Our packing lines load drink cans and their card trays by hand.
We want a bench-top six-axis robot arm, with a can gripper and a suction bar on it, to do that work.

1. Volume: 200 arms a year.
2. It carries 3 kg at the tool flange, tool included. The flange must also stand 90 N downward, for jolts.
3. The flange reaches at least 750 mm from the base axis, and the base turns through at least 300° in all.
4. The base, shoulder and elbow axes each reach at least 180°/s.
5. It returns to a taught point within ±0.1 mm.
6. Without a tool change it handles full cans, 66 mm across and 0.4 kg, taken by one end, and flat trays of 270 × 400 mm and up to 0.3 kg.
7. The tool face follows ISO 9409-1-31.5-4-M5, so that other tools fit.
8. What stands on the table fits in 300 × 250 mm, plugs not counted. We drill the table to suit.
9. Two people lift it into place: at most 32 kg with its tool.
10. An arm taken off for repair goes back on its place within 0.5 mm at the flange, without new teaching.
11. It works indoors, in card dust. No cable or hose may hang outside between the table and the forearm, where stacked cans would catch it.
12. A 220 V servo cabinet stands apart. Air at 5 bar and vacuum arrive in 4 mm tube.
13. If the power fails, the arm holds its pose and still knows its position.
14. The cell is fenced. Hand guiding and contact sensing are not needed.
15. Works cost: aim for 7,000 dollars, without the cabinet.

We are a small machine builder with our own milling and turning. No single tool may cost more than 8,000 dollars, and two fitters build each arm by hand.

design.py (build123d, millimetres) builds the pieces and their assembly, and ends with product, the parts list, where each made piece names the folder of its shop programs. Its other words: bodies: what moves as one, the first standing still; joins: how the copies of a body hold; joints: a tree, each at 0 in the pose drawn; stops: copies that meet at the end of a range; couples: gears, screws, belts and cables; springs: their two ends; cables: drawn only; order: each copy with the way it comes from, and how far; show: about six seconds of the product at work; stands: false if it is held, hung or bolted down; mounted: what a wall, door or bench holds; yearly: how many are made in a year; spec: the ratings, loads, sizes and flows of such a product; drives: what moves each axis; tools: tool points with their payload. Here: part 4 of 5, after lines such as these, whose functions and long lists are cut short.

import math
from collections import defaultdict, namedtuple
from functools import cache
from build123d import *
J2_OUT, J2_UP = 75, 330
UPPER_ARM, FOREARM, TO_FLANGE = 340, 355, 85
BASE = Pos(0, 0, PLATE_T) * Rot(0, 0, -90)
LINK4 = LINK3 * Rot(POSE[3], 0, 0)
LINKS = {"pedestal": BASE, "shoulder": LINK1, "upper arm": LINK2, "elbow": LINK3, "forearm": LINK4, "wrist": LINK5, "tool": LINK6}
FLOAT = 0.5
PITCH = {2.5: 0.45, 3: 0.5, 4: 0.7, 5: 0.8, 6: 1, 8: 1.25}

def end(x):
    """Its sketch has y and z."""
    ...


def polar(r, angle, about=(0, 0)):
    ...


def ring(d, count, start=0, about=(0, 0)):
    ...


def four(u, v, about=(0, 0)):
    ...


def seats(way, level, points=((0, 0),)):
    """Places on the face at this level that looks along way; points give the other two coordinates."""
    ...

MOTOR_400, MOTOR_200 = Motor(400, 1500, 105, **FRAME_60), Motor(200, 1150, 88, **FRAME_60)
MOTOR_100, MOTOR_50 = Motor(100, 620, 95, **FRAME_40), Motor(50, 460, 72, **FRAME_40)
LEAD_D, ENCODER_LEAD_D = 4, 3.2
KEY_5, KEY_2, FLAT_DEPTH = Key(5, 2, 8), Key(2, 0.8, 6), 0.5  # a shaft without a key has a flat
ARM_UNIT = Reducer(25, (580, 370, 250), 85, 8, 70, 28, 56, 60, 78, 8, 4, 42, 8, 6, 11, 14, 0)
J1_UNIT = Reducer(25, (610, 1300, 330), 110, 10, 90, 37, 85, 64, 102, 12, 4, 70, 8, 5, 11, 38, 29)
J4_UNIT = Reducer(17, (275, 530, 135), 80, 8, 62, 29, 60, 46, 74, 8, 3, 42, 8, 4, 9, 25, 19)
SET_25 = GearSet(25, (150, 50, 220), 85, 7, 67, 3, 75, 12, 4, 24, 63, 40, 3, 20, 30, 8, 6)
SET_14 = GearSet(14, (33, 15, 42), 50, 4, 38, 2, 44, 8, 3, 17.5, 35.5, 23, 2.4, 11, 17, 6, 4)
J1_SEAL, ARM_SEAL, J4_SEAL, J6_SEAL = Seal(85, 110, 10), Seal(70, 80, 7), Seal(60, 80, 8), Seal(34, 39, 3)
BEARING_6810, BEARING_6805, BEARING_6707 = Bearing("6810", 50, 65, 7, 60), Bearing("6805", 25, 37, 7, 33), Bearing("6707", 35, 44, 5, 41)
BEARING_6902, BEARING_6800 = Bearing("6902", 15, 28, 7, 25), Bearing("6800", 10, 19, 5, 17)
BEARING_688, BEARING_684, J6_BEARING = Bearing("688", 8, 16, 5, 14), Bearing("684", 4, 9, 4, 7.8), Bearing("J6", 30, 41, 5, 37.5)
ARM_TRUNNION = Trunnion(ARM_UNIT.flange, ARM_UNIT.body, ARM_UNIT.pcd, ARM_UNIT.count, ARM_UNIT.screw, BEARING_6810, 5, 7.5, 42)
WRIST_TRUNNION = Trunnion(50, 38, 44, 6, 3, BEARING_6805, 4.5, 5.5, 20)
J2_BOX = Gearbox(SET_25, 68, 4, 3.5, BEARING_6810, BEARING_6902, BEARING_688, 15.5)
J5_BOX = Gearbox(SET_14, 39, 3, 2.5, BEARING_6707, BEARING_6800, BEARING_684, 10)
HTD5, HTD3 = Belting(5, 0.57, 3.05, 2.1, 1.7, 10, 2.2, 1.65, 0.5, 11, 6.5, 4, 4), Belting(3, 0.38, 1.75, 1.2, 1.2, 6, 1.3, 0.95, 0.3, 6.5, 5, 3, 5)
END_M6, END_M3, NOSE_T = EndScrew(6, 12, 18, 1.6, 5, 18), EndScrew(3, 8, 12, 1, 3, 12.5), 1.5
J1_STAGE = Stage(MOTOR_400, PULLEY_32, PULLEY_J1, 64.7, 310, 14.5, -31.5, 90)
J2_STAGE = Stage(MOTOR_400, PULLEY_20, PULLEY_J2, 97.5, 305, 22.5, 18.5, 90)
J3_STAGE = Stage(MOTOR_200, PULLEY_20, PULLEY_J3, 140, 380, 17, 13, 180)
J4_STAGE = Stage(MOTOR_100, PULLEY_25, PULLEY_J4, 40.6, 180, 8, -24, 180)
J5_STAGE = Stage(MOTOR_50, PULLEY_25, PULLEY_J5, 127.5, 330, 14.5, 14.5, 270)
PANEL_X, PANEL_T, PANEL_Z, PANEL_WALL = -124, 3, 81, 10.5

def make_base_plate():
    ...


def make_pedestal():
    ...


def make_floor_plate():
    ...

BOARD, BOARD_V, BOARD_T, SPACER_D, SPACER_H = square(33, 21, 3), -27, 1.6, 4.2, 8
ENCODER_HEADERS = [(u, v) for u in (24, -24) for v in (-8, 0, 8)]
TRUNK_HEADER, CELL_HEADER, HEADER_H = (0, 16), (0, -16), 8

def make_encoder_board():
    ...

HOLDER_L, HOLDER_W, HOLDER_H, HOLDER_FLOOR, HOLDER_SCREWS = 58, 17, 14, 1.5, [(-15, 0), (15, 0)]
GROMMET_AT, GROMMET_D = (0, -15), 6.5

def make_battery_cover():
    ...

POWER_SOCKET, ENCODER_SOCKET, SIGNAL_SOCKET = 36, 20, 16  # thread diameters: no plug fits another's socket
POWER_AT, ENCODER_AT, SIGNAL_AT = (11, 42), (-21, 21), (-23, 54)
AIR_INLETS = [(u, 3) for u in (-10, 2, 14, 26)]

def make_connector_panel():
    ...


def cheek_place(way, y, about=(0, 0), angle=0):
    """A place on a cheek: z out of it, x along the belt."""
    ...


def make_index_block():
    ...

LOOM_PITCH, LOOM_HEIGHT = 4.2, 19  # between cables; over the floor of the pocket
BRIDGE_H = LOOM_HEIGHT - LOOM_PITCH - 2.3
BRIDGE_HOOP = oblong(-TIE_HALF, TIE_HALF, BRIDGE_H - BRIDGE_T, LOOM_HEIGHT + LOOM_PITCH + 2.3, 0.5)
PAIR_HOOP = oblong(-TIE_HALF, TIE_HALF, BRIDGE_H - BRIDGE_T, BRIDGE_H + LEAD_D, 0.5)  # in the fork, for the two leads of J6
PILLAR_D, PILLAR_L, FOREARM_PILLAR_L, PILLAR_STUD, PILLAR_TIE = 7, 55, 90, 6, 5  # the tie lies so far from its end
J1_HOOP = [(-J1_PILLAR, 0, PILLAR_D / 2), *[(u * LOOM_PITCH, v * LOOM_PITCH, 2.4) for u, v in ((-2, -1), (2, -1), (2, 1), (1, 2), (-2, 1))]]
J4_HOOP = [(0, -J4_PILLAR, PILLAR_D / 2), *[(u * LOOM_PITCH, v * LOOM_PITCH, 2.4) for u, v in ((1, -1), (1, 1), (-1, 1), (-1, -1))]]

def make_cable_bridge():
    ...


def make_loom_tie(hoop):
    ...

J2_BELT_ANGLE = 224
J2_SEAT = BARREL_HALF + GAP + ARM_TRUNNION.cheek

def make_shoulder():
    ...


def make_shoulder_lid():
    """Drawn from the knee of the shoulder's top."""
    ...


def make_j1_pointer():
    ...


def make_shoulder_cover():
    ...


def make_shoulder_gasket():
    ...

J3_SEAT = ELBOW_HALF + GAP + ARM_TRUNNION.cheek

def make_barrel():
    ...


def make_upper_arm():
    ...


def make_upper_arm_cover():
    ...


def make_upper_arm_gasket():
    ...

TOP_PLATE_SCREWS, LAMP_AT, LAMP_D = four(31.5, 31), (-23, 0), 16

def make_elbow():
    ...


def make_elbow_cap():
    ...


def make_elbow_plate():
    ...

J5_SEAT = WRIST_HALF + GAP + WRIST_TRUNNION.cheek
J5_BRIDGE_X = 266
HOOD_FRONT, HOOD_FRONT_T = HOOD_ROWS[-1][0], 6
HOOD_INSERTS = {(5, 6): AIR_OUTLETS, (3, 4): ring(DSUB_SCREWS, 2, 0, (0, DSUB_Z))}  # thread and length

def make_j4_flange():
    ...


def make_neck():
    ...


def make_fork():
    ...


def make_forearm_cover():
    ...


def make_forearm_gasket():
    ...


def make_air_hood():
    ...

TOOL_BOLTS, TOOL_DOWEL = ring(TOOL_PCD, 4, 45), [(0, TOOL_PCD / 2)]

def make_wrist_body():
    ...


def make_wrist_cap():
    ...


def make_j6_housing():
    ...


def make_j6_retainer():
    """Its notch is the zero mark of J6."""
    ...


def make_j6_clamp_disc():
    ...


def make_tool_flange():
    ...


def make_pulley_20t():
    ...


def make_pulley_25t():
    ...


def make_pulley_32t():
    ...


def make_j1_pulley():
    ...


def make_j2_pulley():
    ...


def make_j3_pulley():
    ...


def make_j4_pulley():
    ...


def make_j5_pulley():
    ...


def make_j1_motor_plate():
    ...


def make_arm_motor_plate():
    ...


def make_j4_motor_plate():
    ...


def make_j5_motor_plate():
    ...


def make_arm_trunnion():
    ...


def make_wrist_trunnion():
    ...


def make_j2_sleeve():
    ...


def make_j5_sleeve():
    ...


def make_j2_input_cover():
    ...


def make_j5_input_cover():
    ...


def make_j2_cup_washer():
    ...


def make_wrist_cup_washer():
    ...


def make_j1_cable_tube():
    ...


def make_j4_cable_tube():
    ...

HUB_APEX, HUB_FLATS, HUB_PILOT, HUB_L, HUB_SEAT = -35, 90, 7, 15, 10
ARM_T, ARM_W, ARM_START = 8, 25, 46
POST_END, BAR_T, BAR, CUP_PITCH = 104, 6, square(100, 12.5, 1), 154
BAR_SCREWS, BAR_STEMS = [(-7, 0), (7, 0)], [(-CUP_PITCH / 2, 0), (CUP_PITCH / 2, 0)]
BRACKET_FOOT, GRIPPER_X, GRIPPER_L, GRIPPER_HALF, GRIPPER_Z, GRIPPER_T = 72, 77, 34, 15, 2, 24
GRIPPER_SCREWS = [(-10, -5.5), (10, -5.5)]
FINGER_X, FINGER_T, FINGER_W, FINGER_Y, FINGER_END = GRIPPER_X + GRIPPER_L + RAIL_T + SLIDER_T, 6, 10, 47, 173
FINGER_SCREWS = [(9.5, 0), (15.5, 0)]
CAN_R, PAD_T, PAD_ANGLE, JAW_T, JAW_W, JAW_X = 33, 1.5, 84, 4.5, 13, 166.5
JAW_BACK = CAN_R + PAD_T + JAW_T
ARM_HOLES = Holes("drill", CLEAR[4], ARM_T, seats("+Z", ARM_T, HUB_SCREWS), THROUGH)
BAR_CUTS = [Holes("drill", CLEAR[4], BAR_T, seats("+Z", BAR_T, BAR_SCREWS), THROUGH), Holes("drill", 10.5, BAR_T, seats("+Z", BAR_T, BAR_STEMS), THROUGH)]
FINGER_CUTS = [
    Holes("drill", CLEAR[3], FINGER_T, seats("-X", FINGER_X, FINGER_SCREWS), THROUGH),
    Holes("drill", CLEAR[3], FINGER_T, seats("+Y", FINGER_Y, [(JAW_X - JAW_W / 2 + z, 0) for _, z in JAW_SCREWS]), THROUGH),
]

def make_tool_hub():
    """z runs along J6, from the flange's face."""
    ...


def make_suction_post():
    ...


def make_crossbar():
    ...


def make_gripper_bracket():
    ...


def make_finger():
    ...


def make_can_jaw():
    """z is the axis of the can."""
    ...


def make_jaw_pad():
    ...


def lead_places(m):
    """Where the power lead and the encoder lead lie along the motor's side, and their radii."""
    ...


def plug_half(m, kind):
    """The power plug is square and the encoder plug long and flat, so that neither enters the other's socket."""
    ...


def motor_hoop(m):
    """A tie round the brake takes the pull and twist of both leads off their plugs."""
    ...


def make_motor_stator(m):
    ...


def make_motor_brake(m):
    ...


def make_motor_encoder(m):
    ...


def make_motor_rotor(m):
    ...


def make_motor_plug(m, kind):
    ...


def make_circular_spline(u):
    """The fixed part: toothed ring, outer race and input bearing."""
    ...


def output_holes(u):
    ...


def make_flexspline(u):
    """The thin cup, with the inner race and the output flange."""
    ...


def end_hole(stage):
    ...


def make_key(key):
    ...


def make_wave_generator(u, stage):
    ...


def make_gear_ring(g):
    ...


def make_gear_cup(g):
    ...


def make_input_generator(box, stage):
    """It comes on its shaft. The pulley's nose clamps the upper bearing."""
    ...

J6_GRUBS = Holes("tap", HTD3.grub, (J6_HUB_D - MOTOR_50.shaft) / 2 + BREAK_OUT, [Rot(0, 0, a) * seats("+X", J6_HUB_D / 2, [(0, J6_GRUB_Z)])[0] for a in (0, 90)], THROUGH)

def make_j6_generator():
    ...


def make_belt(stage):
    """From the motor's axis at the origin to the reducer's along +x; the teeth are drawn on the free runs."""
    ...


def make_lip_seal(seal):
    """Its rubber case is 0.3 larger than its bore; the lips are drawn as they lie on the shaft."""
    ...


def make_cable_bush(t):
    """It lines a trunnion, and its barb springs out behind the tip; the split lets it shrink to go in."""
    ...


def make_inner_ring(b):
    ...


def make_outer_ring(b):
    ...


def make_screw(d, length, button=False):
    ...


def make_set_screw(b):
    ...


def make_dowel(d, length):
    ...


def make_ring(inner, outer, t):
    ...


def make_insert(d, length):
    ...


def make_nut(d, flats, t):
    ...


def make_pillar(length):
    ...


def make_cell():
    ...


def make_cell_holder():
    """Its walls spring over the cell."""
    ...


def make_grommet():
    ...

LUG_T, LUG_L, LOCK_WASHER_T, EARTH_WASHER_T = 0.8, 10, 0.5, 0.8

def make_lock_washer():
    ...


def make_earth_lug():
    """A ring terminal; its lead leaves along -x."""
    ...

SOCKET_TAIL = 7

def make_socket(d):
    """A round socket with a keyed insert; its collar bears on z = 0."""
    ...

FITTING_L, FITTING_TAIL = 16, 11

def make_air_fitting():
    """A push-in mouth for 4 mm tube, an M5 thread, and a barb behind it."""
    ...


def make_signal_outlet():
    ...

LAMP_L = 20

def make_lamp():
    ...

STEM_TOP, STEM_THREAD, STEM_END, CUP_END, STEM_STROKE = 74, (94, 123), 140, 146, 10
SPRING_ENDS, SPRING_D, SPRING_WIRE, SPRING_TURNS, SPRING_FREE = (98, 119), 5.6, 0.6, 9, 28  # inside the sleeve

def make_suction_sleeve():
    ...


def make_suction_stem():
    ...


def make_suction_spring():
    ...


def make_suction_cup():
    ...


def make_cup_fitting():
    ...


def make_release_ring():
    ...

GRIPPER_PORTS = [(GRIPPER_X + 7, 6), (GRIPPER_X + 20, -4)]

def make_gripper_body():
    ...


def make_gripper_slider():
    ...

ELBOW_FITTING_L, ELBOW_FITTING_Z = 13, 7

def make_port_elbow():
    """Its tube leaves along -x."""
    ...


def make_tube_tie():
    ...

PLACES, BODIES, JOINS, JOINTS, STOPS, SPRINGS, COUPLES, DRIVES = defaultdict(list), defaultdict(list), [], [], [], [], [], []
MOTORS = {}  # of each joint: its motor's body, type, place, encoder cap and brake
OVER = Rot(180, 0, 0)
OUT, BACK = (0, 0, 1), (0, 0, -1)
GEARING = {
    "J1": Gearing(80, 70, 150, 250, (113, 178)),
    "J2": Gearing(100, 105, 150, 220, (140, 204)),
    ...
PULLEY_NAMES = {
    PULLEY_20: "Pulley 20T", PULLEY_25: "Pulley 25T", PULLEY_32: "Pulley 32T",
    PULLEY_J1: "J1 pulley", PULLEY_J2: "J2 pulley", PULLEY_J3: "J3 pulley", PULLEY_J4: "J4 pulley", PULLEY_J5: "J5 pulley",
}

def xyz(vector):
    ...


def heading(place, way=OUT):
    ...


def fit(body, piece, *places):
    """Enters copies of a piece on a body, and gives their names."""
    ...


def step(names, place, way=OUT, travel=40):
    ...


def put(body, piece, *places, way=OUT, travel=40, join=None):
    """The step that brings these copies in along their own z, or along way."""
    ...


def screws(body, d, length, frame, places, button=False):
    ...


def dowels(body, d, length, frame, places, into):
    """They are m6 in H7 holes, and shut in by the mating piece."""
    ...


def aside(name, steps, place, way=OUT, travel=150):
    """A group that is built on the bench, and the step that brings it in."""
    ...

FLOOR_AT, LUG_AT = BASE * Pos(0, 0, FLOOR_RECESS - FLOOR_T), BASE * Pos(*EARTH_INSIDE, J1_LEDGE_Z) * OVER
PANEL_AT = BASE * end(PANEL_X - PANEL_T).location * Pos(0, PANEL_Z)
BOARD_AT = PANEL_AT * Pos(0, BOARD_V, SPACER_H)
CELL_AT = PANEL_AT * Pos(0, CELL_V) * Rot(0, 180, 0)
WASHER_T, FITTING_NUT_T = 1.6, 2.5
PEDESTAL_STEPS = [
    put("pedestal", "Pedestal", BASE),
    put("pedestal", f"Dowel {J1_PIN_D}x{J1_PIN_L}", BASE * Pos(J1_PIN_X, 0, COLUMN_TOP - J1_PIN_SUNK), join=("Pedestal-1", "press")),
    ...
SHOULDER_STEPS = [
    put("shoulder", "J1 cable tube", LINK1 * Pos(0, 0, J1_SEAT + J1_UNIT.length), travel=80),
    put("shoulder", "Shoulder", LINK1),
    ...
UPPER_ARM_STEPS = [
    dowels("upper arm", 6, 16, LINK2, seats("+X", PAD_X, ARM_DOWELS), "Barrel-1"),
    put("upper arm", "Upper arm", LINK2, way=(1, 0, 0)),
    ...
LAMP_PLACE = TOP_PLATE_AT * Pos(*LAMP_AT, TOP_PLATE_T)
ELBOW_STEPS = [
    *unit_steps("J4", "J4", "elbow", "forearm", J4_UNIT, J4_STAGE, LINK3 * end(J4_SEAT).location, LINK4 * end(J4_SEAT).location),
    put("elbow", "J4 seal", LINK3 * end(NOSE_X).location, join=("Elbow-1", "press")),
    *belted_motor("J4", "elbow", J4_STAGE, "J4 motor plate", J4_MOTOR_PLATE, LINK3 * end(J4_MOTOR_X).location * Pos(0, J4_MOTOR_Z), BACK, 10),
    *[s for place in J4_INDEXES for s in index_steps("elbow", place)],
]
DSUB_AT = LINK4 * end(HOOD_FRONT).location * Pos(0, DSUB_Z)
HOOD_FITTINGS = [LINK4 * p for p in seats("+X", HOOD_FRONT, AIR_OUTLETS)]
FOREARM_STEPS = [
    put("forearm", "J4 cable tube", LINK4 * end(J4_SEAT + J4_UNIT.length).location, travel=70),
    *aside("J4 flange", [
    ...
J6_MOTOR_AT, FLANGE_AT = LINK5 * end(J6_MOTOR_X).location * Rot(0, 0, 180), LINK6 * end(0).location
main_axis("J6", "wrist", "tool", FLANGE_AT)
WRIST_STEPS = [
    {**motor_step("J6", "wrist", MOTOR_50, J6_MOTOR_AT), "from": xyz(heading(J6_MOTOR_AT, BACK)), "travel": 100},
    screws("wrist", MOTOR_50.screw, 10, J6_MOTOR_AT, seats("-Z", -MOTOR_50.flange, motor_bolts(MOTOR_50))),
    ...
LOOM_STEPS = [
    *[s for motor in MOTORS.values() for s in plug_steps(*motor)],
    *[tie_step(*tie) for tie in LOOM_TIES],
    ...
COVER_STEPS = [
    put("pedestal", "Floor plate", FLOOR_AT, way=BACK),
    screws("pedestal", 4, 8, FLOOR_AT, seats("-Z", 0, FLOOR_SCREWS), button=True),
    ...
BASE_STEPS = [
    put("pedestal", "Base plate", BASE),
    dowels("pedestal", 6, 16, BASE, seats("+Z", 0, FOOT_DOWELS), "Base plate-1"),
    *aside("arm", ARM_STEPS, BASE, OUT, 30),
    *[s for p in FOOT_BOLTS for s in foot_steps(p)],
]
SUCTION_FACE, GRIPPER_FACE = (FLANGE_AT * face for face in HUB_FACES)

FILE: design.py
BAR_AT, GRIPPER_AT = SUCTION_FACE * end(POST_END).location * Pos(0, ARM_T / 2), GRIPPER_FACE * Pos(0, 0, GRIPPER_Z)
STEMS = {body: BAR_AT * Pos(*p, -POST_END) for body, p in zip(("left cup", "right cup"), BAR_STEMS)}
JAWS = {"left jaw": GRIPPER_AT, "right jaw": GRIPPER_AT * OVER}
PORT_ELBOWS = [GRIPPER_AT * cheek_place("-Y", GRIPPER_HALF, p) for p in GRIPPER_PORTS]
JAW_AT = end(JAW_X - JAW_W / 2).location * Pos(FINGER_Y - FINGER_T - JAW_BACK, 0)
STEM_NUT_T = 5


def suction_steps(cup, place):
    top_place = place * Pos(0, 0, STEM_TOP) * OVER
    sleeve, spring, stem = fit("tool", "Suction sleeve", place) + fit("tool", "Suction spring", place) + fit(cup, "Suction stem", place)
    JOINTS.append({"name": cup, "type": "slide", "on": "tool", "moves": cup, "at": xyz((place * Pos(0, 0, STEM_THREAD[1])).position), "axis": xyz(heading(place, BACK)), "range": [0, STEM_STROKE]})
    STOPS.extend({"joint": cup, "at": at, "between": [stem, sleeve]} for at in (0, STEM_STROKE))
    SPRINGS.append({"copy": spring, **{word: [body, xyz((place * Pos(0, 0, z)).position)] for word, body, z in zip(("from", "to"), ("tool", cup), SPRING_ENDS)}})
    return [
        *aside(cup, [step([sleeve, spring, stem], place), put("tool", "Stem nut", place * Pos(0, 0, POST_END + BAR_T), way=BACK, travel=45), put(cup, "Suction cup", place, join=(stem, "press"))], place, OUT, 50),
        put("tool", "Stem nut", place * Pos(0, 0, POST_END - STEM_NUT_T), way=BACK, travel=35),
        step(fit(cup, "Cup fitting", top_place) + fit(cup, "Release ring", top_place), top_place, OUT, 10),
    ]


def finger_steps(jaw, place):
    can_jaw = put(jaw, "Can jaw", place * JAW_AT)
    return [
        *aside(jaw, [
            can_jaw,
            put(jaw, "Jaw pad", place * JAW_AT, way=(-1, 0, 0), join=(can_jaw["put"][0], "glue")),
            put(jaw, "Finger", place, way=(0, 1, 0)),
            screws(jaw, 3, 10, place, FINGER_CUTS[1].seats),
        ], place, (1, 0, 0), 20),
        screws(jaw, 3, 12, place, seats("+X", FINGER_X + FINGER_T, FINGER_SCREWS)),
    ]


TOOL_STEPS = [
    *aside("tool", [
        put("tool", "Tool hub", FLANGE_AT),
        dowels("tool", 5, 12, FLANGE_AT, seats("-Z", 0, TOOL_DOWEL), "Tool hub-1"),
        put("tool", "Suction post", SUCTION_FACE),
        screws("tool", 4, 16, SUCTION_FACE, ARM_HOLES.seats),
        put("tool", "Crossbar", BAR_AT),
        screws("tool", 4, 16, BAR_AT, BAR_CUTS[0].seats),
        *[s for cup, place in STEMS.items() for s in suction_steps(cup, place)],
        *aside("gripper", [
            step(fit("tool", "Gripper body", GRIPPER_AT) + [fit(jaw, "Gripper slider", place)[0] for jaw, place in JAWS.items()], GRIPPER_AT),
            put("tool", "Port elbow", *PORT_ELBOWS, travel=15),
            put("tool", "Gripper bracket", GRIPPER_FACE, way=(-1, 0, 0)),
            screws("tool", 4, 12, GRIPPER_FACE, seats("-X", BRACKET_FOOT, GRIPPER_SCREWS)),
            *[s for jaw, place in JAWS.items() for s in finger_steps(jaw, place)],
        ], GRIPPER_FACE, OUT, 60),
        screws("tool", 4, 16, GRIPPER_FACE, ARM_HOLES.seats),
    ], FLANGE_AT, OUT, 30),
    screws("tool", 5, 16, FLANGE_AT, seats("+Z", HUB_SEAT, TOOL_BOLTS)),
]

# ================================================================ Leads and air tubes; inside the arm
LEAD_BEND = 3.2  # radius, in diameters
ON_CHEEK = polar(1, J2_BELT_ANGLE - 90)
# The loom is five leads wide and three thick. Between two ties its leads lie loose and greased, and a bow or a loop gives
# the length that their twist takes up. Its corners: body, place, and the way of its width.
LOOM = [
    ("pedestal", (0, 0, 32), (-1, 0, 0)),
    ("shoulder", (0, 0, 219), (-1, 0, 0)),
    ("shoulder", (-8, -41, 217), (-1, 0, 0.3)),
    ("shoulder", (17.5, -J2_SEAT - LOOM_HEIGHT, 274.5), (ON_CHEEK[0], 0, ON_CHEEK[1])),
    ("shoulder", (J2_OUT, -J2_SEAT - LOOM_HEIGHT, J2_UP), (ON_CHEEK[0], 0, ON_CHEEK[1])),
    ("upper arm", (0, 0, 0), OUT),
    ("upper arm", (135, -10, 0), OUT),
    ("upper arm", (215, -J3_SEAT - LOOM_HEIGHT, 0), OUT),
    ("upper arm", (UPPER_ARM, -J3_SEAT - LOOM_HEIGHT, 0), OUT),
    *[("elbow", p, OUT) for p in ((0, -35, 0), (-56, -35, 0), (-56, 0, 0))],
    *[("forearm", p, OUT) for p in ((108, 0, 0), (134, 0, 11), (160, 0, 0), (191, 0, 0))],
]


def corners(body, *points, frame=None):
    return [(body, ((frame or LINKS[body]) * Pos(*p)).position) for p in points]


def lane(across, up, count=len(LOOM)):
    """The first corners of one lead of the loom."""
    centres, points = [corners(body, p)[0][1] for body, p, _ in LOOM], []
    for k, (body, _, width) in enumerate(LOOM[:count]):
        runs = [(b - a).normalized() for a, b in zip(centres[max(k - 1, 0):], centres[max(k, 1):k + 2])]
        ahead = (runs[0] + runs[-1]).normalized()
        normal = ahead.cross(heading(LINKS[body], width)).normalized()
        points.append((body, centres[k] + (normal.cross(ahead) * across + normal * (up / ahead.dot(runs[0]))) * LOOM_PITCH))
    return points


def into(body, place, straight=16):
    """The last run of a lead, against the z of its terminal."""
    return corners(body, (0, 0, straight), (0, 0, 0), frame=place)


def from_panel(at, tail, side_y, z, spread=(0, 0)):
    """From behind a socket or fitting of the panel to the side of the J1 motor."""
    y0, z0 = at[0] + spread[0], PANEL_Z + at[1] + spread[1]
    return corners("pedestal", (PANEL_X - PANEL_T + tail, y0, z0), (-102.5, y0, z0), (-101.5, side_y, z))


def from_board(u, v):
    """From a header of the board to the side of the J1 motor."""
    return into("pedestal", BOARD_AT * Pos(u, v, BOARD_T + HEADER_H), 6.5)[::-1] + corners("pedestal", (-88, math.copysign(42, u), PANEL_Z + BOARD_V + v))


def looped(points):
    """On past the J1 axis, and back to it: this service loop lets the panel come 80 mm out with all plugged in."""
    _, y, z = (BASE.inverse() * Pos(points[-1][1])).position
    return points + corners("pedestal", (42, y, z), (42, y / 4, 12 + z / 4))


def lead(points, finish="black rubber", d=LEAD_D):
    """A cable along a line whose corners are rounded."""
    runs = [(b[1] - a[1]).normalized() for a, b in zip(points, points[1:])]
    through = [(*points[0], runs[0])]
    for (body, corner), before, after in zip(points[1:], runs, runs[1:]):
        reach = d * max(LEAD_BEND * math.tan(math.radians(before.get_angle(after)) / 2), 1)
        through += [(body, corner - before * reach, before), (body, corner + after * reach, after)]
    return {"d": d, "finish": finish, "through": [[body, xyz(p), xyz(way)] for body, p, way in through + [(*points[-1], runs[-1])]]}


def to_plug(joint, kind, straight):
    """The last run of a motor's lead, along the motor and under its tie."""
    on, m, place, *_ = MOTORS[joint]
    x, y, _ = lead_places(m)[kind]
    return into(on, place * Pos(x, y, m.cap / 2 - m.length + plug_half(m, kind)[0]), straight)


def motor_end(joint, kind):
    """The corners of a motor's power lead or encoder lead, from under J1 to its plug."""
    k, s = (0, 1) if kind == "Motor" else (1, -1)
    if joint == "J2":
        return lane(k - 2, -2 * k, 2) + corners("shoulder", *(((44, -4, 214), (50, 35, 222)), ((34, 2, 212), (37, 35, 214)))[k]) + to_plug(joint, kind, 61)
    if joint == "J3":
        return lane(2, s, 6) + corners("upper arm", (100, 8 + 4 * s, 8.4), (138, 26, 9 * s)) + to_plug(joint, kind, 43)
    if joint == "J4":
        return lane(-2, s, 9) + corners("elbow", (4 * s, -24, -8.4)) + to_plug(joint, kind, 60 + 4 * s)
    if joint == "J5":
        return lane(-k, 0) + corners("forearm", (195, 30 + 2 * k, 21)) + to_plug(joint, kind, 40 + 4 * k)
    z, y = 2.1 * s, -J5_SEAT - BRIDGE_H - LEAD_D / 2
    way = corners("forearm", (199, -29, z - 6), (238, y, z), (J5_BRIDGE_X + 14, y, z), (316, y, z + 17), (FOREARM, y, z))
    return lane(-1, s) + way + to_plug(joint, kind, 25)


POWER_PINS = ring(14, 6)
POWER_LEADS = [lead(looped(from_panel(POWER_AT, SOCKET_TAIL, 43 + POWER_PINS[k][0] / 2, 94 + POWER_PINS[k][1], POWER_PINS[k])) + motor_end(f"J{k + 1}", "Motor"), "orange rubber") for k in range(1, 6)]
POWER_LEADS += [lead(from_panel(POWER_AT, SOCKET_TAIL, 49, 82, POWER_PINS[0]) + corners("pedestal", (10, 52, 82), (10, 38, 55)) + to_plug("J1", "Motor", 40), "orange rubber")]
EARTH_LOOP = corners("pedestal", (-108, 50, 60), (-75, 51, 20), (-50, 51, 60), (-113, 44, 92))
EARTH_LEAD = lead(into("pedestal", PANEL_AT * Pos(*POWER_AT, SOCKET_TAIL) * Pos(13, -4), 10)[::-1] + EARTH_LOOP + into("pedestal", LUG_AT * Pos(-LUG_L, 0, 2) * Rot(0, -90, 0), 9), "green plastic", 2.6)
ENCODER_LEADS = [lead(looped(from_board(*ENCODER_HEADERS[k])) + motor_end(f"J{k + 1}", "Encoder"), d=ENCODER_LEAD_D) for k in range(1, 6)]
ENCODER_LEADS += [lead(from_board(*ENCODER_HEADERS[0]) + corners("pedestal", (-10, 46, 44), (-10, 37, 72)) + to_plug("J1", "Encoder", 46), d=ENCODER_LEAD_D)]
TRUNK = lead(into("pedestal", PANEL_AT * Pos(*ENCODER_AT, SOCKET_TAIL), 17.5)[::-1] + into("pedestal", BOARD_AT * Pos(*TRUNK_HEADER, BOARD_T + HEADER_H), 7), "grey plastic", 2)
CELL_WAY = corners("pedestal", (18, -HOLDER_W / 2, 11), (18, GROMMET_AT[1], 11), (*GROMMET_AT, 11), (*GROMMET_AT, -24), frame=CELL_AT)
CELL_LEAD = lead(CELL_WAY + into("pedestal", BOARD_AT * Pos(*CELL_HEADER, BOARD_T + HEADER_H), 6.4), "red plastic", 1.5)
LAMP_LEAD = lead(looped(from_panel(SIGNAL_AT, SOCKET_TAIL, -42, 98, (-2.5, 0))) + lane(2, 0, 9) + into("elbow", LAMP_PLACE * Pos(0, 0, -LAMP_L) * OVER, 24), "grey rubber")
SIGNAL_LEAD = lead(looped(from_panel(SIGNAL_AT, SOCKET_TAIL, -42, 92, (2.5, 0))) + lane(1, 0) + into("forearm", DSUB_AT * Pos(0, 0, -HOOD_FRONT_T - 1) * OVER), "grey rubber")
AIR_LINES = [
    lead(looped(from_panel(inlet, FITTING_TAIL, math.copysign(47, inlet[0] - 8), 59 + abs(inlet[0] - 8) / 2)) + lane(*slot) + into("forearm", fitting * Pos(0, 0, -FITTING_TAIL) * OVER, 18), "blue plastic")
    for inlet, slot, fitting in zip(AIR_INLETS, ((0, 1), (1, 1), (1, -1), (0, -1)), HOOD_FITTINGS)
]

# The clear tubes hang in a loop from the hood to the tool; with them on, a program keeps J6 within half a turn.
TUBE_TIES = [LINK4 * Plane((307, 0, 56), z_dir=(1, 0.1, 0.05)).location, LINK4 * Plane((414, 25, -8), z_dir=(0.3, -0.2, -1)).location]
TUBE_BOW = LINK4 * Plane((383, 24, 43), z_dir=(1, 0.2, -0.7)).location
TOOL_LOOPS = [
    [(61, -40, 40), (72, -75, 28), (62, -105, 18), (42, -112, 12), (29, -98, 8)],
    [(48, -6, 40), (62, 15, 32), (60, 36, 20), (41, 55, 12)],
    [(48, -2, 46), (62, 20, 38), (58, 44, 24)],
    [(44, 0, 50), (58, 24, 44), (56, 50, 30)],
]
TUBE_ENDS = [(cup, stem * Pos(0, 0, STEM_TOP - 15) * OVER) for cup, stem in STEMS.items()]
TUBE_ENDS += [("tool", elbow * Pos(-ELBOW_FITTING_L, 0, ELBOW_FITTING_Z) * Rot(0, -90, 0)) for elbow in PORT_ELBOWS]

def clear_tube(fitting, spread, loop, last):
    last_body, tube_end = last
    hung = [("forearm", fitting * Pos(0, 0, FITTING_L)), *[(body, p * Pos(*spread)) for body, p in (("forearm", TUBE_TIES[0]), ("forearm", TUBE_BOW), ("wrist", TUBE_TIES[1]))]]
    points = [hung[-1][1].position, *[p for _, p in corners("tool", *loop, frame=SUCTION_FACE)], (tube_end * Pos(0, 0, 12)).position]
    through = [[body, xyz(p.position), xyz(heading(p))] for body, p in hung]
    through += [["tool", xyz(p), xyz((after - before).normalized())] for before, p, after in zip(points, points[1:], points[2:])]
    return {"d": LEAD_D, "finish": "clear", "through": through + [[last_body, xyz(tube_end.position), xyz(heading(tube_end, BACK))]]}


CLEAR_TUBES = [clear_tube(*row) for row in zip(HOOD_FITTINGS, four(2.1, 2.1), TOOL_LOOPS, TUBE_ENDS)]
TIE_STEPS = [{"put": fit("forearm", "Tube tie", TUBE_TIES[0]) + fit("wrist", "Tube tie", TUBE_TIES[1]), "in_place": "tied"}]
ORDER = BASE_STEPS + TOOL_STEPS + TIE_STEPS

if __name__ == "__main__":
    assembly = Compound(children=[
        PLACES["Pedestal"][0] * make_pedestal(),  # Pedestal-1
        PLACES["J1 circular spline"][0] * make_circular_spline(J1_UNIT),  # J1 circular spline-1
        PLACES["J1 flexspline"][0] * make_flexspline(J1_UNIT),  # J1 flexspline-1
        PLACES["J1 wave generator"][0] * make_wave_generator(J1_UNIT, J1_STAGE),  # J1 wave generator-1
        PLACES["J1 pulley"][0] * make_j1_pulley(),  # J1 pulley-1
        PLACES["J1 seal"][0] * make_lip_seal(J1_SEAL),  # J1 seal-1
        *[place * make_motor_stator(MOTOR_400) for place in PLACES["Motor 400 W stator"]],  # Motor 400 W stator
        *[place * make_motor_brake(MOTOR_400) for place in PLACES["Motor 400 W brake"]],  # Motor 400 W brake
        *[place * make_motor_encoder(MOTOR_400) for place in PLACES["Motor 400 W encoder"]],  # Motor 400 W encoder
        *[place * make_motor_rotor(MOTOR_400) for place in PLACES["Motor 400 W rotor"]],  # Motor 400 W rotor
        *[place * make_motor_plug(MOTOR_400, "Motor") for place in PLACES["Motor plug 10"]],  # Motor plug 10
        *[place * make_motor_plug(MOTOR_400, "Encoder") for place in PLACES["Encoder plug 10"]],  # Encoder plug 10
        *[place * make_loom_tie(motor_hoop(MOTOR_400)) for place in PLACES["Motor tie 60"]],  # Motor tie 60
        PLACES["J1 motor plate"][0] * make_j1_motor_plate(),  # J1 motor plate-1
        *[place * make_pulley_20t() for place in PLACES["Pulley 20T"]],  # Pulley 20T
        PLACES["Pulley 32T"][0] * make_pulley_32t(),  # Pulley 32T-1
        *[place * make_pillar(PILLAR_L) for place in PLACES["Loom pillar"]],  # Loom pillar
        PLACES["J1 belt"][0] * make_belt(J1_STAGE),  # J1 belt-1
        PLACES["Earth lug"][0] * make_earth_lug(),  # Earth lug-1
        *[place * make_lock_washer() for place in PLACES["Lock washer"]],  # Lock washer
        PLACES["Floor plate"][0] * make_floor_plate(),  # Floor plate-1
        PLACES["Base plate"][0] * make_base_plate(),  # Base plate-1
        PLACES["J1 cable tube"][0] * make_j1_cable_tube(),  # J1 cable tube-1
        PLACES["Shoulder"][0] * make_shoulder(),  # Shoulder-1
        PLACES["J1 pointer"][0] * make_j1_pointer(),  # J1 pointer-1
        PLACES["Barrel"][0] * make_barrel(),  # Barrel-1
        PLACES["J2 sleeve"][0] * make_j2_sleeve(),  # J2 sleeve-1
        PLACES["J2 circular spline"][0] * make_gear_ring(SET_25),  # J2 circular spline-1
        PLACES["J2 flexspline"][0] * make_gear_cup(SET_25),  # J2 flexspline-1
        PLACES["J2 cup washer"][0] * make_j2_cup_washer(),  # J2 cup washer-1
        PLACES["J2 input shim ring"][0] * make_ring(BEARING_688.shoulder, BEARING_688.outer - 0.2, FLOAT),  # J2 input shim ring-1
        PLACES["J2 wave generator"][0] * make_input_generator(J2_BOX, J2_STAGE),  # J2 wave generator-1
        PLACES["J2 input cover"][0] * make_j2_input_cover(),  # J2 input cover-1
        PLACES["Bearing 688 outer ring"][0] * make_outer_ring(BEARING_688),  # Bearing 688 outer ring-1
        PLACES["Bearing 688 inner ring"][0] * make_inner_ring(BEARING_688),  # Bearing 688 inner ring-1
        PLACES["Bearing 6902 outer ring"][0] * make_outer_ring(BEARING_6902),  # Bearing 6902 outer ring-1
        PLACES["Bearing 6902 inner ring"][0] * make_inner_ring(BEARING_6902),  # Bearing 6902 inner ring-1
        PLACES["Arm shim ring"][0] * make_ring(BEARING_6810.shoulder, BEARING_6810.outer - 0.2, FLOAT),  # Arm shim ring-1
        PLACES["J2 pulley"][0] * make_j2_pulley(),  # J2 pulley-1
        *[place * make_outer_ring(BEARING_6810) for place in PLACES["Bearing 6810 outer ring"]],  # Bearing 6810 outer ring
        *[place * make_inner_ring(BEARING_6810) for place in PLACES["Bearing 6810 inner ring"]],  # Bearing 6810 inner ring
        *[place * make_arm_trunnion() for place in PLACES["Arm trunnion"]],  # Arm trunnion
        *[place * make_cable_bush(ARM_TRUNNION) for place in PLACES["Arm cable bush"]],  # Arm cable bush
        *[place * make_arm_motor_plate() for place in PLACES["Arm motor plate"]],  # Arm motor plate
        PLACES["J2 belt"][0] * make_belt(J2_STAGE),  # J2 belt-1
        *[place * make_cable_bridge() for place in PLACES["Cable bridge"]],  # Cable bridge
        *[place * make_index_block() for place in PLACES["Index block"]],  # Index block
        PLACES["Upper arm"][0] * make_upper_arm(),  # Upper arm-1
        PLACES["Elbow"][0] * make_elbow(),  # Elbow-1
        PLACES["Arm seal"][0] * make_lip_seal(ARM_SEAL),  # Arm seal-1
        PLACES["Arm circular spline"][0] * make_circular_spline(ARM_UNIT),  # Arm circular spline-1
        PLACES["Arm flexspline"][0] * make_flexspline(ARM_UNIT),  # Arm flexspline-1
        PLACES["Arm wave generator"][0] * make_wave_generator(ARM_UNIT, J3_STAGE),  # Arm wave generator-1
        PLACES["J3 pulley"][0] * make_j3_pulley(),  # J3 pulley-1
        PLACES["Motor 200 W stator"][0] * make_motor_stator(MOTOR_200),  # Motor 200 W stator-1
        PLACES["Motor 200 W brake"][0] * make_motor_brake(MOTOR_200),  # Motor 200 W brake-1
        PLACES["Motor 200 W encoder"][0] * make_motor_encoder(MOTOR_200),  # Motor 200 W encoder-1
        PLACES["Motor 200 W rotor"][0] * make_motor_rotor(MOTOR_200),  # Motor 200 W rotor-1
        PLACES["J3 belt"][0] * make_belt(J3_STAGE),  # J3 belt-1
        PLACES["J4 circular spline"][0] * make_circular_spline(J4_UNIT),  # J4 circular spline-1
        PLACES["J4 flexspline"][0] * make_flexspline(J4_UNIT),  # J4 flexspline-1
        PLACES["J4 wave generator"][0] * make_wave_generator(J4_UNIT, J4_STAGE),  # J4 wave generator-1
        PLACES["J4 pulley"][0] * make_j4_pulley(),  # J4 pulley-1
        PLACES["J4 seal"][0] * make_lip_seal(J4_SEAL),  # J4 seal-1
        PLACES["Motor 100 W stator"][0] * make_motor_stator(MOTOR_100),  # Motor 100 W stator-1
        PLACES["Motor 100 W brake"][0] * make_motor_brake(MOTOR_100),  # Motor 100 W brake-1
        PLACES["Motor 100 W encoder"][0] * make_motor_encoder(MOTOR_100),  # Motor 100 W encoder-1
        PLACES["Motor 100 W rotor"][0] * make_motor_rotor(MOTOR_100),  # Motor 100 W rotor-1
        *[place * make_motor_plug(MOTOR_50, "Motor") for place in PLACES["Motor plug 7"]],  # Motor plug 7
        *[place * make_motor_plug(MOTOR_50, "Encoder") for place in PLACES["Encoder plug 7"]],  # Encoder plug 7
        *[place * make_loom_tie(motor_hoop(MOTOR_50)) for place in PLACES["Motor tie 40"]],  # Motor tie 40
        PLACES["J4 motor plate"][0] * make_j4_motor_plate(),  # J4 motor plate-1
        *[place * make_pulley_25t() for place in PLACES["Pulley 25T"]],  # Pulley 25T
        PLACES["J4 belt"][0] * make_belt(J4_STAGE),  # J4 belt-1
        PLACES["J4 cable tube"][0] * make_j4_cable_tube(),  # J4 cable tube-1
        PLACES["J4 flange"][0] * make_j4_flange(),  # J4 flange-1
        PLACES["Forearm pillar"][0] * make_pillar(FOREARM_PILLAR_L),  # Forearm pillar-1
        PLACES["Neck"][0] * make_neck(),  # Neck-1
        PLACES["Fork"][0] * make_fork(),  # Fork-1
        PLACES["Wrist body"][0] * make_wrist_body(),  # Wrist body-1
        PLACES["J5 sleeve"][0] * make_j5_sleeve(),  # J5 sleeve-1
        PLACES["J5 circular spline"][0] * make_gear_ring(SET_14),  # J5 circular spline-1
        PLACES["J5 flexspline"][0] * make_gear_cup(SET_14),  # J5 flexspline-1
        *[place * make_wrist_cup_washer() for place in PLACES["Wrist cup washer"]],  # Wrist cup washer
        PLACES["J5 input shim ring"][0] * make_ring(BEARING_684.shoulder, BEARING_684.outer - 0.2, FLOAT),  # J5 input shim ring-1
        PLACES["J5 wave generator"][0] * make_input_generator(J5_BOX, J5_STAGE),  # J5 wave generator-1
        PLACES["J5 input cover"][0] * make_j5_input_cover(),  # J5 input cover-1
        PLACES["J5 pulley"][0] * make_j5_pulley(),  # J5 pulley-1
        PLACES["Bearing 684 outer ring"][0] * make_outer_ring(BEARING_684),  # Bearing 684 outer ring-1
        PLACES["Bearing 684 inner ring"][0] * make_inner_ring(BEARING_684),  # Bearing 684 inner ring-1
        PLACES["Bearing 6800 outer ring"][0] * make_outer_ring(BEARING_6800),  # Bearing 6800 outer ring-1
        PLACES["Bearing 6800 inner ring"][0] * make_inner_ring(BEARING_6800),  # Bearing 6800 inner ring-1
        PLACES["Bearing 6707 outer ring"][0] * make_outer_ring(BEARING_6707),  # Bearing 6707 outer ring-1
        PLACES["Bearing 6707 inner ring"][0] * make_inner_ring(BEARING_6707),  # Bearing 6707 inner ring-1
        PLACES["Wrist shim ring"][0] * make_ring(BEARING_6805.shoulder, BEARING_6805.outer - 0.2, FLOAT),  # Wrist shim ring-1
        PLACES["Bearing 6805 outer ring"][0] * make_outer_ring(BEARING_6805),  # Bearing 6805 outer ring-1
        PLACES["Bearing 6805 inner ring"][0] * make_inner_ring(BEARING_6805),  # Bearing 6805 inner ring-1
        PLACES["Wrist trunnion"][0] * make_wrist_trunnion(),  # Wrist trunnion-1
        PLACES["Wrist cable bush"][0] * make_cable_bush(WRIST_TRUNNION),  # Wrist cable bush-1
        *[place * make_motor_stator(MOTOR_50) for place in PLACES["Motor 50 W stator"]],  # Motor 50 W stator
        *[place * make_motor_brake(MOTOR_50) for place in PLACES["Motor 50 W brake"]],  # Motor 50 W brake
        *[place * make_motor_encoder(MOTOR_50) for place in PLACES["Motor 50 W encoder"]],  # Motor 50 W encoder
        *[place * make_motor_rotor(MOTOR_50) for place in PLACES["Motor 50 W rotor"]],  # Motor 50 W rotor
        PLACES["J5 motor plate"][0] * make_j5_motor_plate(),  # J5 motor plate-1
        PLACES["J5 belt"][0] * make_belt(J5_STAGE),  # J5 belt-1
        PLACES["J6 circular spline"][0] * make_gear_ring(SET_14),  # J6 circular spline-1
        PLACES["J6 flexspline"][0] * make_gear_cup(SET_14),  # J6 flexspline-1
        PLACES["J6 wave generator"][0] * make_j6_generator(),  # J6 wave generator-1
        PLACES["J6 housing"][0] * make_j6_housing(),  # J6 housing-1
        PLACES["Bearing J6 outer ring"][0] * make_outer_ring(J6_BEARING),  # Bearing J6 outer ring-1
        PLACES["Bearing J6 inner ring"][0] * make_inner_ring(J6_BEARING),  # Bearing J6 inner ring-1
        PLACES["J6 retainer"][0] * make_j6_retainer(),  # J6 retainer-1
        PLACES["J6 seal"][0] * make_lip_seal(J6_SEAL),  # J6 seal-1
        PLACES["J6 clamp disc"][0] * make_j6_clamp_disc(),  # J6 clamp disc-1
        PLACES["Tool flange"][0] * make_tool_flange(),  # Tool flange-1
        PLACES["J1 tie"][0] * make_loom_tie(J1_HOOP),  # J1 tie-1
        *[place * make_loom_tie(BRIDGE_HOOP) for place in PLACES["Bridge tie"]],  # Bridge tie
        *[place * make_loom_tie(J4_HOOP) for place in PLACES["J4 tie"]],  # J4 tie
        PLACES["Pair tie"][0] * make_loom_tie(PAIR_HOOP),  # Pair tie-1
        PLACES["Connector panel"][0] * make_connector_panel(),  # Connector panel-1
        *[place * make_ring(3, SPACER_D, SPACER_H) for place in PLACES["Board spacer"]],  # Board spacer
        PLACES["Power socket"][0] * make_socket(POWER_SOCKET),  # Power socket-1
        PLACES["Encoder socket"][0] * make_socket(ENCODER_SOCKET),  # Encoder socket-1
        PLACES["Signal socket"][0] * make_socket(SIGNAL_SOCKET),  # Signal socket-1
        PLACES["Grommet"][0] * make_grommet(),  # Grommet-1
        PLACES["Cell holder"][0] * make_cell_holder(),  # Cell holder-1
        PLACES["Cell"][0] * make_cell(),  # Cell-1
        PLACES["Battery cover"][0] * make_battery_cover(),  # Battery cover-1
        *[place * make_air_fitting() for place in PLACES["Air fitting"]],  # Air fitting
        PLACES["Encoder board"][0] * make_encoder_board(),  # Encoder board-1
        PLACES["Air hood"][0] * make_air_hood(),  # Air hood-1
        PLACES["Signal outlet"][0] * make_signal_outlet(),  # Signal outlet-1
        PLACES["Shoulder lid"][0] * make_shoulder_lid(),  # Shoulder lid-1
        PLACES["Wrist cap"][0] * make_wrist_cap(),  # Wrist cap-1
        PLACES["Elbow plate"][0] * make_elbow_plate(),  # Elbow plate-1
        PLACES["Lamp"][0] * make_lamp(),  # Lamp-1
        PLACES["Elbow cap"][0] * make_elbow_cap(),  # Elbow cap-1
        *[place * make_shoulder_gasket() for place in PLACES["Shoulder gasket"]],  # Shoulder gasket
        *[place * make_shoulder_cover() for place in PLACES["Shoulder cover"]],  # Shoulder cover
        *[place * make_upper_arm_gasket() for place in PLACES["Upper arm gasket"]],  # Upper arm gasket
        *[place * make_upper_arm_cover() for place in PLACES["Upper arm cover"]],  # Upper arm cover
        *[place * make_forearm_gasket() for place in PLACES["Forearm gasket"]],  # Forearm gasket
        *[place * make_forearm_cover() for place in PLACES["Forearm cover"]],  # Forearm cover
        PLACES["Tool hub"][0] * make_tool_hub(),  # Tool hub-1
        PLACES["Suction post"][0] * make_suction_post(),  # Suction post-1
        PLACES["Crossbar"][0] * make_crossbar(),  # Crossbar-1
        *[place * make_suction_sleeve() for place in PLACES["Suction sleeve"]],  # Suction sleeve
        *[place * make_suction_spring() for place in PLACES["Suction spring"]],  # Suction spring
        *[place * make_suction_stem() for place in PLACES["Suction stem"]],  # Suction stem
        *[place * make_suction_cup() for place in PLACES["Suction cup"]],  # Suction cup
        *[place * make_cup_fitting() for place in PLACES["Cup fitting"]],  # Cup fitting
        *[place * make_release_ring() for place in PLACES["Release ring"]],  # Release ring
        PLACES["Gripper body"][0] * make_gripper_body(),  # Gripper body-1
        *[place * make_gripper_slider() for place in PLACES["Gripper slider"]],  # Gripper slider
        *[place * make_port_elbow() for place in PLACES["Port elbow"]],  # Port elbow
        PLACES["Gripper bracket"][0] * make_gripper_bracket(),  # Gripper bracket-1
        *[place * make_can_jaw() for place in PLACES["Can jaw"]],  # Can jaw
        *[place * make_jaw_pad() for place in PLACES["Jaw pad"]],  # Jaw pad
        *[place * make_finger() for place in PLACES["Finger"]],  # Finger
        *[place * make_tube_tie() for place in PLACES["Tube tie"]],  # Tube tie
        *[place * make_screw(3, 5, True) for place in PLACES["Button screw M3x5"]],  # Button screw M3x5
        *[place * make_screw(3, 6, True) for place in PLACES["Button screw M3x6"]],  # Button screw M3x6
        *[place * make_screw(3, 8, True) for place in PLACES["Button screw M3x8"]],  # Button screw M3x8
        *[place * make_screw(4, 8, True) for place in PLACES["Button screw M4x8"]],  # Button screw M4x8
        *[place * make_screw(4, 10, True) for place in PLACES["Button screw M4x10"]],  # Button screw M4x10
        *[place * make_screw(6, 12, True) for place in PLACES["Button screw M6x12"]],  # Button screw M6x12
        PLACES["Dowel 4x12"][0] * make_dowel(4, 12),  # Dowel 4x12-1
        PLACES["Dowel 5x10"][0] * make_dowel(5, 10),  # Dowel 5x10-1
        *[place * make_dowel(5, 12) for place in PLACES["Dowel 5x12"]],  # Dowel 5x12
        *[place * make_dowel(6, 16) for place in PLACES["Dowel 6x16"]],  # Dowel 6x16
        PLACES["Dowel 8x30"][0] * make_dowel(8, 30),  # Dowel 8x30-1
        PLACES["Earth washer"][0] * make_ring(4.3, 9, EARTH_WASHER_T),  # Earth washer-1
        PLACES["Key 2"][0] * make_key(KEY_2),  # Key 2-1
        *[place * make_key(KEY_5) for place in PLACES["Key 5"]],  # Key 5
        PLACES["End washer M3"][0] * make_ring(3.2, END_M3.washer, END_M3.washer_t),  # End washer M3-1
        *[place * make_ring(6.4, END_M6.washer, END_M6.washer_t) for place in PLACES["End washer M6"]],  # End washer M6
        *[place * make_nut(5, 8, FITTING_NUT_T) for place in PLACES["Fitting nut"]],  # Fitting nut
        *[place * make_insert(3, 4) for place in PLACES["Insert M3x4"]],  # Insert M3x4
        *[place * make_insert(5, 6) for place in PLACES["Insert M5x6"]],  # Insert M5x6
        *[place * make_nut(16, 19, 3) for place in PLACES["Panel nut M16"]],  # Panel nut M16
        PLACES["Panel nut M20"][0] * make_nut(ENCODER_SOCKET, 24, 3),  # Panel nut M20-1
        PLACES["Panel nut M36"][0] * make_nut(POWER_SOCKET, 41, 3),  # Panel nut M36-1
        *[place * make_screw(2.5, 10) for place in PLACES["Screw M2.5x10"]],  # Screw M2.5x10
        *[place * make_screw(3, 6) for place in PLACES["Screw M3x6"]],  # Screw M3x6
        *[place * make_screw(3, 8) for place in PLACES["Screw M3x8"]],  # Screw M3x8
        *[place * make_screw(3, 10) for place in PLACES["Screw M3x10"]],  # Screw M3x10
        *[place * make_screw(3, 12) for place in PLACES["Screw M3x12"]],  # Screw M3x12
        *[place * make_screw(3, 16) for place in PLACES["Screw M3x16"]],  # Screw M3x16
        *[place * make_screw(4, 10) for place in PLACES["Screw M4x10"]],  # Screw M4x10
        *[place * make_screw(4, 12) for place in PLACES["Screw M4x12"]],  # Screw M4x12
        *[place * make_screw(4, 14) for place in PLACES["Screw M4x14"]],  # Screw M4x14
        *[place * make_screw(4, 16) for place in PLACES["Screw M4x16"]],  # Screw M4x16
        *[place * make_screw(4, 20) for place in PLACES["Screw M4x20"]],  # Screw M4x20
        *[place * make_screw(5, 14) for place in PLACES["Screw M5x14"]],  # Screw M5x14
        *[place * make_screw(5, 16) for place in PLACES["Screw M5x16"]],  # Screw M5x16
        *[place * make_screw(6, 16) for place in PLACES["Screw M6x16"]],  # Screw M6x16
        *[place * make_screw(6, 20) for place in PLACES["Screw M6x20"]],  # Screw M6x20
        *[place * make_screw(8, 25) for place in PLACES["Screw M8x25"]],  # Screw M8x25
        *[place * make_screw(8, 35) for place in PLACES["Screw M8x35"]],  # Screw M8x35
        *[place * make_set_screw(HTD3) for place in PLACES["Set screw M3"]],  # Set screw M3
        *[place * make_set_screw(HTD5) for place in PLACES["Set screw M4"]],  # Set screw M4
        *[place * make_nut(10, 16, STEM_NUT_T) for place in PLACES["Stem nut"]],  # Stem nut
        *[place * make_ring(8.4, 16, WASHER_T) for place in PLACES["Washer M8"]],  # Washer M8
    ])


# ================================================================ The product
def made(material, finish, *names):
    return {name: {"folder": name.lower().replace(" ", "_"), "material": material, "finish": finish} for name in names}


def bought(what, material, finish, grams, *threads):
    return {"bought": what, "material": material, "finish": finish, "grams": round(grams, 1 if grams >= 0.1 else 2), **({"threads": list(threads)} if threads else {})}


def thread(male, d, pitch, z0, z1):
    return {"male": male, "d": d, "pitch": pitch, "from": [0, 0, z0], "to": [0, 0, z1]}


def tapped(*holes):
    return [{"male": False, "d": h.d, "pitch": PITCH[h.d], "from": xyz(seat.position), "to": xyz((seat * Pos(0, 0, -h.depth)).position)} for h in holes for seat in h.seats]


def motor_pieces(m):
    what = f"AC servo motor {m.size} frame, 220 V {m.watts} W 3000 rpm (5000 at most), with 24 V brake, thermal protector and multi-turn encoder"
    shares = (("stator", "steel", "black paint", 0.52), ("brake", "steel", "dark grey paint", 0.22), ("encoder", "PBT-GF30", "black plastic", 0.06), ("rotor", "steel", "steel", 0.2))
    return {f"Motor {m.watts} W {part}": bought(what, material, finish, m.grams * share) for part, material, finish, share in shares}


def gear_name(joint, kind, size):
    ratio, *_, (mean, peak) = GEARING[joint]
    return f"strain wave {kind}, size {size}, 1:{ratio}, for {mean} N m mean and {peak} N m repeated peak"


def reducer_pieces(name, joint, u, *input_holes):
    what = gear_name(joint, f"reducer with crossed roller bearing, {'hollow high-torque' if u.hollow else 'flat'} type", u.size)
    return {
        f"{name} circular spline": bought(what, "steel", "steel", u.grams[0]),
        f"{name} flexspline": bought(what, "steel", "steel", u.grams[1], *tapped(output_holes(u))),
        f"{name} wave generator": bought(what, "steel", "steel", u.grams[2], *tapped(*input_holes)),
    }


def gear_set_pieces(joint, g, hub, hub_grams, holes):
    what = gear_name(joint, f"gear set, high-torque cup type with {hub}", g.size)
    return {
        f"{joint} circular spline": bought(what, "steel", "steel", g.grams[0]),
        f"{joint} flexspline": bought(what, "steel", "steel", g.grams[1]),
        f"{joint} wave generator": bought(what, "steel", "steel", g.grams[2] + hub_grams, *tapped(holes)),
    }


def bearing_pieces(b, what=None, grams=0):
    return {f"Bearing {b.name} {part} ring": bought(what, "steel", "steel", grams * share) if what else {"bought": f"BEARING {b.name}"} for part, share in (("outer", 0.6), ("inner", 0.4))}


def belt_piece(stage):
    b = stage.small.belting
    return bought(f"timing belt HTD {stage.belt}-{b.pitch}M-{b.width}", "rubber CR", "black rubber", stage.belt * b.width * b.pitch / 1300)


STANDARDS = {"Screw ": "ISO4762 ", "Button screw ": "ISO7380 ", "Dowel ": "ISO2338 ", "Washer ": "ISO7089 "}
CUP_HOLDER = f"sprung suction cup holder M10x1, {STEM_STROKE} mm stroke, with compression spring {SPRING_WIRE} x {SPRING_D + SPRING_WIRE:g}, free length {SPRING_FREE}"
CUP_FITTING, GRIPPER = "push-in fitting M5 for 4 mm tube", "pneumatic finger cylinder (parallel gripper), 16 mm bore, 10 mm stroke"
PIECES = {
    **made("aluminium A356", "white paint", "Pedestal", "Shoulder", "Barrel", "Upper arm", "Elbow", "Neck", "Fork", "Wrist body"),  # the foundry treats them to T6 before they are machined
    **made("ABS", "#8fbcf0 plastic", "Shoulder cover", "Upper arm cover", "Forearm cover"),
    **made("PA12", "white paint", "Elbow cap", "Air hood", "Wrist cap", "Battery cover"),
    **made("foam", "white rubber", "Shoulder gasket", "Upper arm gasket", "Forearm gasket"),
    **made("rubber NBR", "#14a078 rubber", "Jaw pad"),
    **made("aluminium 5052-H32", "white paint", "Shoulder lid", "Connector panel"),
    **made("aluminium 5052-H32", "black paint", "Elbow plate"),
    **made("steel DC01", "zinc steel", "Floor plate", "Cable bridge"),
    **made("mild steel S235", "zinc steel", "J1 motor plate", "Arm motor plate", "J4 motor plate", "J5 motor plate"),
    **made("steel C45", "blackened steel", "Arm trunnion", "Wrist trunnion", "Tool flange", "J2 sleeve", "J5 sleeve", "J2 cup washer", "Wrist cup washer", "J6 retainer"),
    **made("steel C45", "white paint", "J1 pointer"),
    **made("steel DC01", "blackened steel", "J6 clamp disc"),
    **made("aluminium 6061-T6", "black paint", "J6 housing"),
    **made("aluminium 6061-T6", "aluminium", "Base plate", *PULLEY_NAMES.values(), "Tool hub", "Suction post", "Crossbar", "Gripper bracket", "Finger", "Can jaw"),
    **made("aluminium 6061-T6", "white paint", "J4 flange", "Index block"),
    **made("aluminium 6061-T6", "aluminium", "J1 cable tube", "J4 cable tube", "J2 input cover", "J5 input cover"),
    **made("FR4", "green", "Encoder board"),
    **{name: piece for m in (MOTOR_400, MOTOR_200, MOTOR_100, MOTOR_50) for name, piece in motor_pieces(m).items()},
    **reducer_pieces("J1", "J1", J1_UNIT), **reducer_pieces("Arm", "J3", ARM_UNIT, end_hole(J3_STAGE)), **reducer_pieces("J4", "J4", J4_UNIT),
    **gear_set_pieces("J2", SET_25, "input shaft", 30, end_hole(J2_STAGE)),
    **gear_set_pieces("J5", SET_14, "input shaft", 8, end_hole(J5_STAGE)),
    **gear_set_pieces("J6", SET_14, "set screw hub", 0, J6_GRUBS),
    **{f"J{k} belt": belt_piece(stage) for k, stage in enumerate((J1_STAGE, J2_STAGE, J3_STAGE, J4_STAGE, J5_STAGE), 1)},
    **{f"{name} seal": bought(f"rotary lip seal {s.inner}x{s.outer}x{s.width}", "rubber NBR", "black rubber", s.outer * s.width / 30) for name, s in (("J1", J1_SEAL), ("Arm", ARM_SEAL), ("J4", J4_SEAL))},
    "J6 seal": bought(f"rotary lip seal {J6_SEAL.inner}x{J6_SEAL.outer}x{J6_SEAL.width}", "rubber NBR", "black rubber", 1.5),
    **bearing_pieces(BEARING_6810, "ball bearing 6810-2RS 50x65x7", 52),
    **bearing_pieces(BEARING_6707, "ball bearing 6707-2RS 35x44x5", 15),
    **bearing_pieces(BEARING_6805, "ball bearing 6805-2RS 25x37x7", 21),
    **bearing_pieces(BEARING_6902, "ball bearing 6902-2RS 15x28x7", 16),
    **bearing_pieces(BEARING_6800, "ball bearing 6800-2RS 10x19x5", 5),
    **bearing_pieces(J6_BEARING, "crossed roller bearing 30x41x5", 21),
    **{name: piece for b in (BEARING_688, BEARING_684) for name, piece in bearing_pieces(b).items()},
    **{f"{kind} shim ring": bought(f"shim ring {b.shoulder}x{b.outer - 0.2:g}x{FLOAT}", "spring steel", "steel", b.outer / 40) for kind, b in (("Arm", BEARING_6810), ("Wrist", BEARING_6805))},
    **{f"{joint} input shim ring": bought(f"shim ring {b.shoulder}x{b.outer - 0.2:g}x{FLOAT}", "spring steel", "steel", grams) for joint, b, grams in (("J2", BEARING_688, 0.2), ("J5", BEARING_684, 0.05))},
    # Cap screws are class 12.9, nickel plated. Those of the drives and the links, and the set screws, get thread locker.
    # The bolted faces round the three bare gear sets, and the gap under the J6 retainer, get flange sealant.
    **{name: {"bought": standard + name[len(kind):], "finish": "steel"} for name in PLACES for kind, standard in STANDARDS.items() if name.startswith(kind)},
    **{f"Set screw M{b.grub}": {"bought": f"ISO4026 M{b.grub}x{b.grub_l}"} for b in (HTD5, HTD3)},
    **{f"{name} cable bush": bought(f"split nylon snap bush for a {t.bore} mm hole", "PA6", "black plastic", t.bore ** 2 / 400) for name, t in (("Arm", ARM_TRUNNION), ("Wrist", WRIST_TRUNNION))},
    **{f"Insert M{d}x{length}": {"bought": f"INSERT M{d}x{length}"} for d, length in HOOD_INSERTS},
    "Board spacer": {"bought": f"STANDOFF M3x{SPACER_H}"},
    **{name: bought(f"spacer pillar {PILLAR_D} x {length} with M4 stud", "steel", "zinc steel", 0.3 * length, thread(True, 4, 0.7, 0, -PILLAR_STUD)) for name, length in (("Loom pillar", PILLAR_L), ("Forearm pillar", FOREARM_PILLAR_L))},
    **{f"Key {k.width}": bought(f"parallel key DIN 6885 A {k.width}x{k.width}x{k.length}", "steel", "steel", k.width ** 2 * k.length / 150) for k in (KEY_2, KEY_5)},
    **{f"End washer M{s.d}": bought(f"large washer M{s.d}, {s.washer} x {s.washer_t}", "steel", "zinc steel", s.washer ** 2 * s.washer_t / 180) for s in (END_M3, END_M6)},
    "Earth washer": bought("brass washer 4.3 x 9 x 0.8", "brass", "brass", 0.3),
    "Fitting nut": {"bought": "ISO4035 M5"},

    "Lock washer": bought("toothed lock washer DIN 6798 A 4.3", "spring steel", "zinc steel", 0.1),
    "Earth lug": bought("ring terminal M4 for 1.5 mm2", "copper", "steel", 0.8),
    "Stem nut": {"bought": "ISO4035 M10x1"},
    **{f"Motor plug {m.plug}": bought(f"keyed angled servo motor plug, {m.size} frame, 6 poles, 250 V {amps} A", "PA6", "black plastic", m.plug / 3) for m, amps in ((MOTOR_400, 10), (MOTOR_50, 5))},
    **{f"Encoder plug {m.plug}": bought(f"keyed angled encoder plug, {m.size} frame, 6 poles, 30 V 1 A", "PA6", "grey plastic", m.plug / 4) for m in (MOTOR_400, MOTOR_50)},
    "Power socket": bought("keyed round panel socket M36, 38 poles, 250 V 10 A", "zinc", "chrome", 80, thread(True, POWER_SOCKET, 1, 0, -SOCKET_TAIL)),
    "Encoder socket": bought("keyed round panel socket M20, 17 poles, 60 V 3 A", "zinc", "chrome", 25, thread(True, ENCODER_SOCKET, 1, 0, -SOCKET_TAIL)),
    "Signal socket": bought("keyed round panel socket M16, 12 poles, 60 V 3 A", "zinc", "chrome", 16, thread(True, SIGNAL_SOCKET, 1, 0, -SOCKET_TAIL)),
    **{f"Panel nut M{d}": bought(f"panel nut M{d}x1", "brass", "chrome", grams, thread(False, d, 1, 0, 3)) for d, grams in ((POWER_SOCKET, 11), (ENCODER_SOCKET, 4.7), (SIGNAL_SOCKET, 2.8))},
    "Cell": bought("primary cell ER14505, size AA, 3.6 V 2.4 Ah", "steel", "#6040a0 plastic", 18),
    "Cell holder": bought("holder for one AA cell, with sprung contacts and a twin lead", "PP", "black plastic", 6),
    "Grommet": bought(f"grommet for a {GROMMET_D} mm hole in {PANEL_T} mm sheet", "rubber NBR", "black rubber", 0.3),
    "Signal outlet": bought("D-sub socket DE-9, 60 V 3 A", "steel", "zinc steel", 6),
    "Lamp": bought("LED panel lamp 16 mm, 24 V 0.4 W", "PC", "#d8f0e0 plastic", 9, thread(True, LAMP_D, 1, 0, -12)),
    "Air fitting": bought("bulkhead push-in fitting M5 for 4 mm tube", "brass", "brass", 6, thread(True, 5, 0.8, 0, -6)),
    "Cup fitting": bought(CUP_FITTING, "brass", "brass", 4, thread(True, 5, 0.8, 0, -4)),
    "Release ring": bought(CUP_FITTING, "acetal (POM)", "#1560d0 plastic", 0.4),
    "Port elbow": bought("push-in swivel elbow M5 for 4 mm tube", "brass", "chrome", 5, thread(True, 5, 0.8, 0, -4)),
    "Suction sleeve": bought(CUP_HOLDER, "stainless steel 304", "steel", 10, thread(True, 10, 1, *STEM_THREAD)),
    "Suction spring": bought(CUP_HOLDER, "stainless steel 304", "steel", 0.4),
    "Suction stem": bought(CUP_HOLDER, "stainless steel 304", "steel", 14, thread(False, 5, 0.8, STEM_TOP, STEM_TOP + 5)),
    "Suction cup": bought("flat suction cup 22 mm", "rubber NBR", "black rubber", 1),
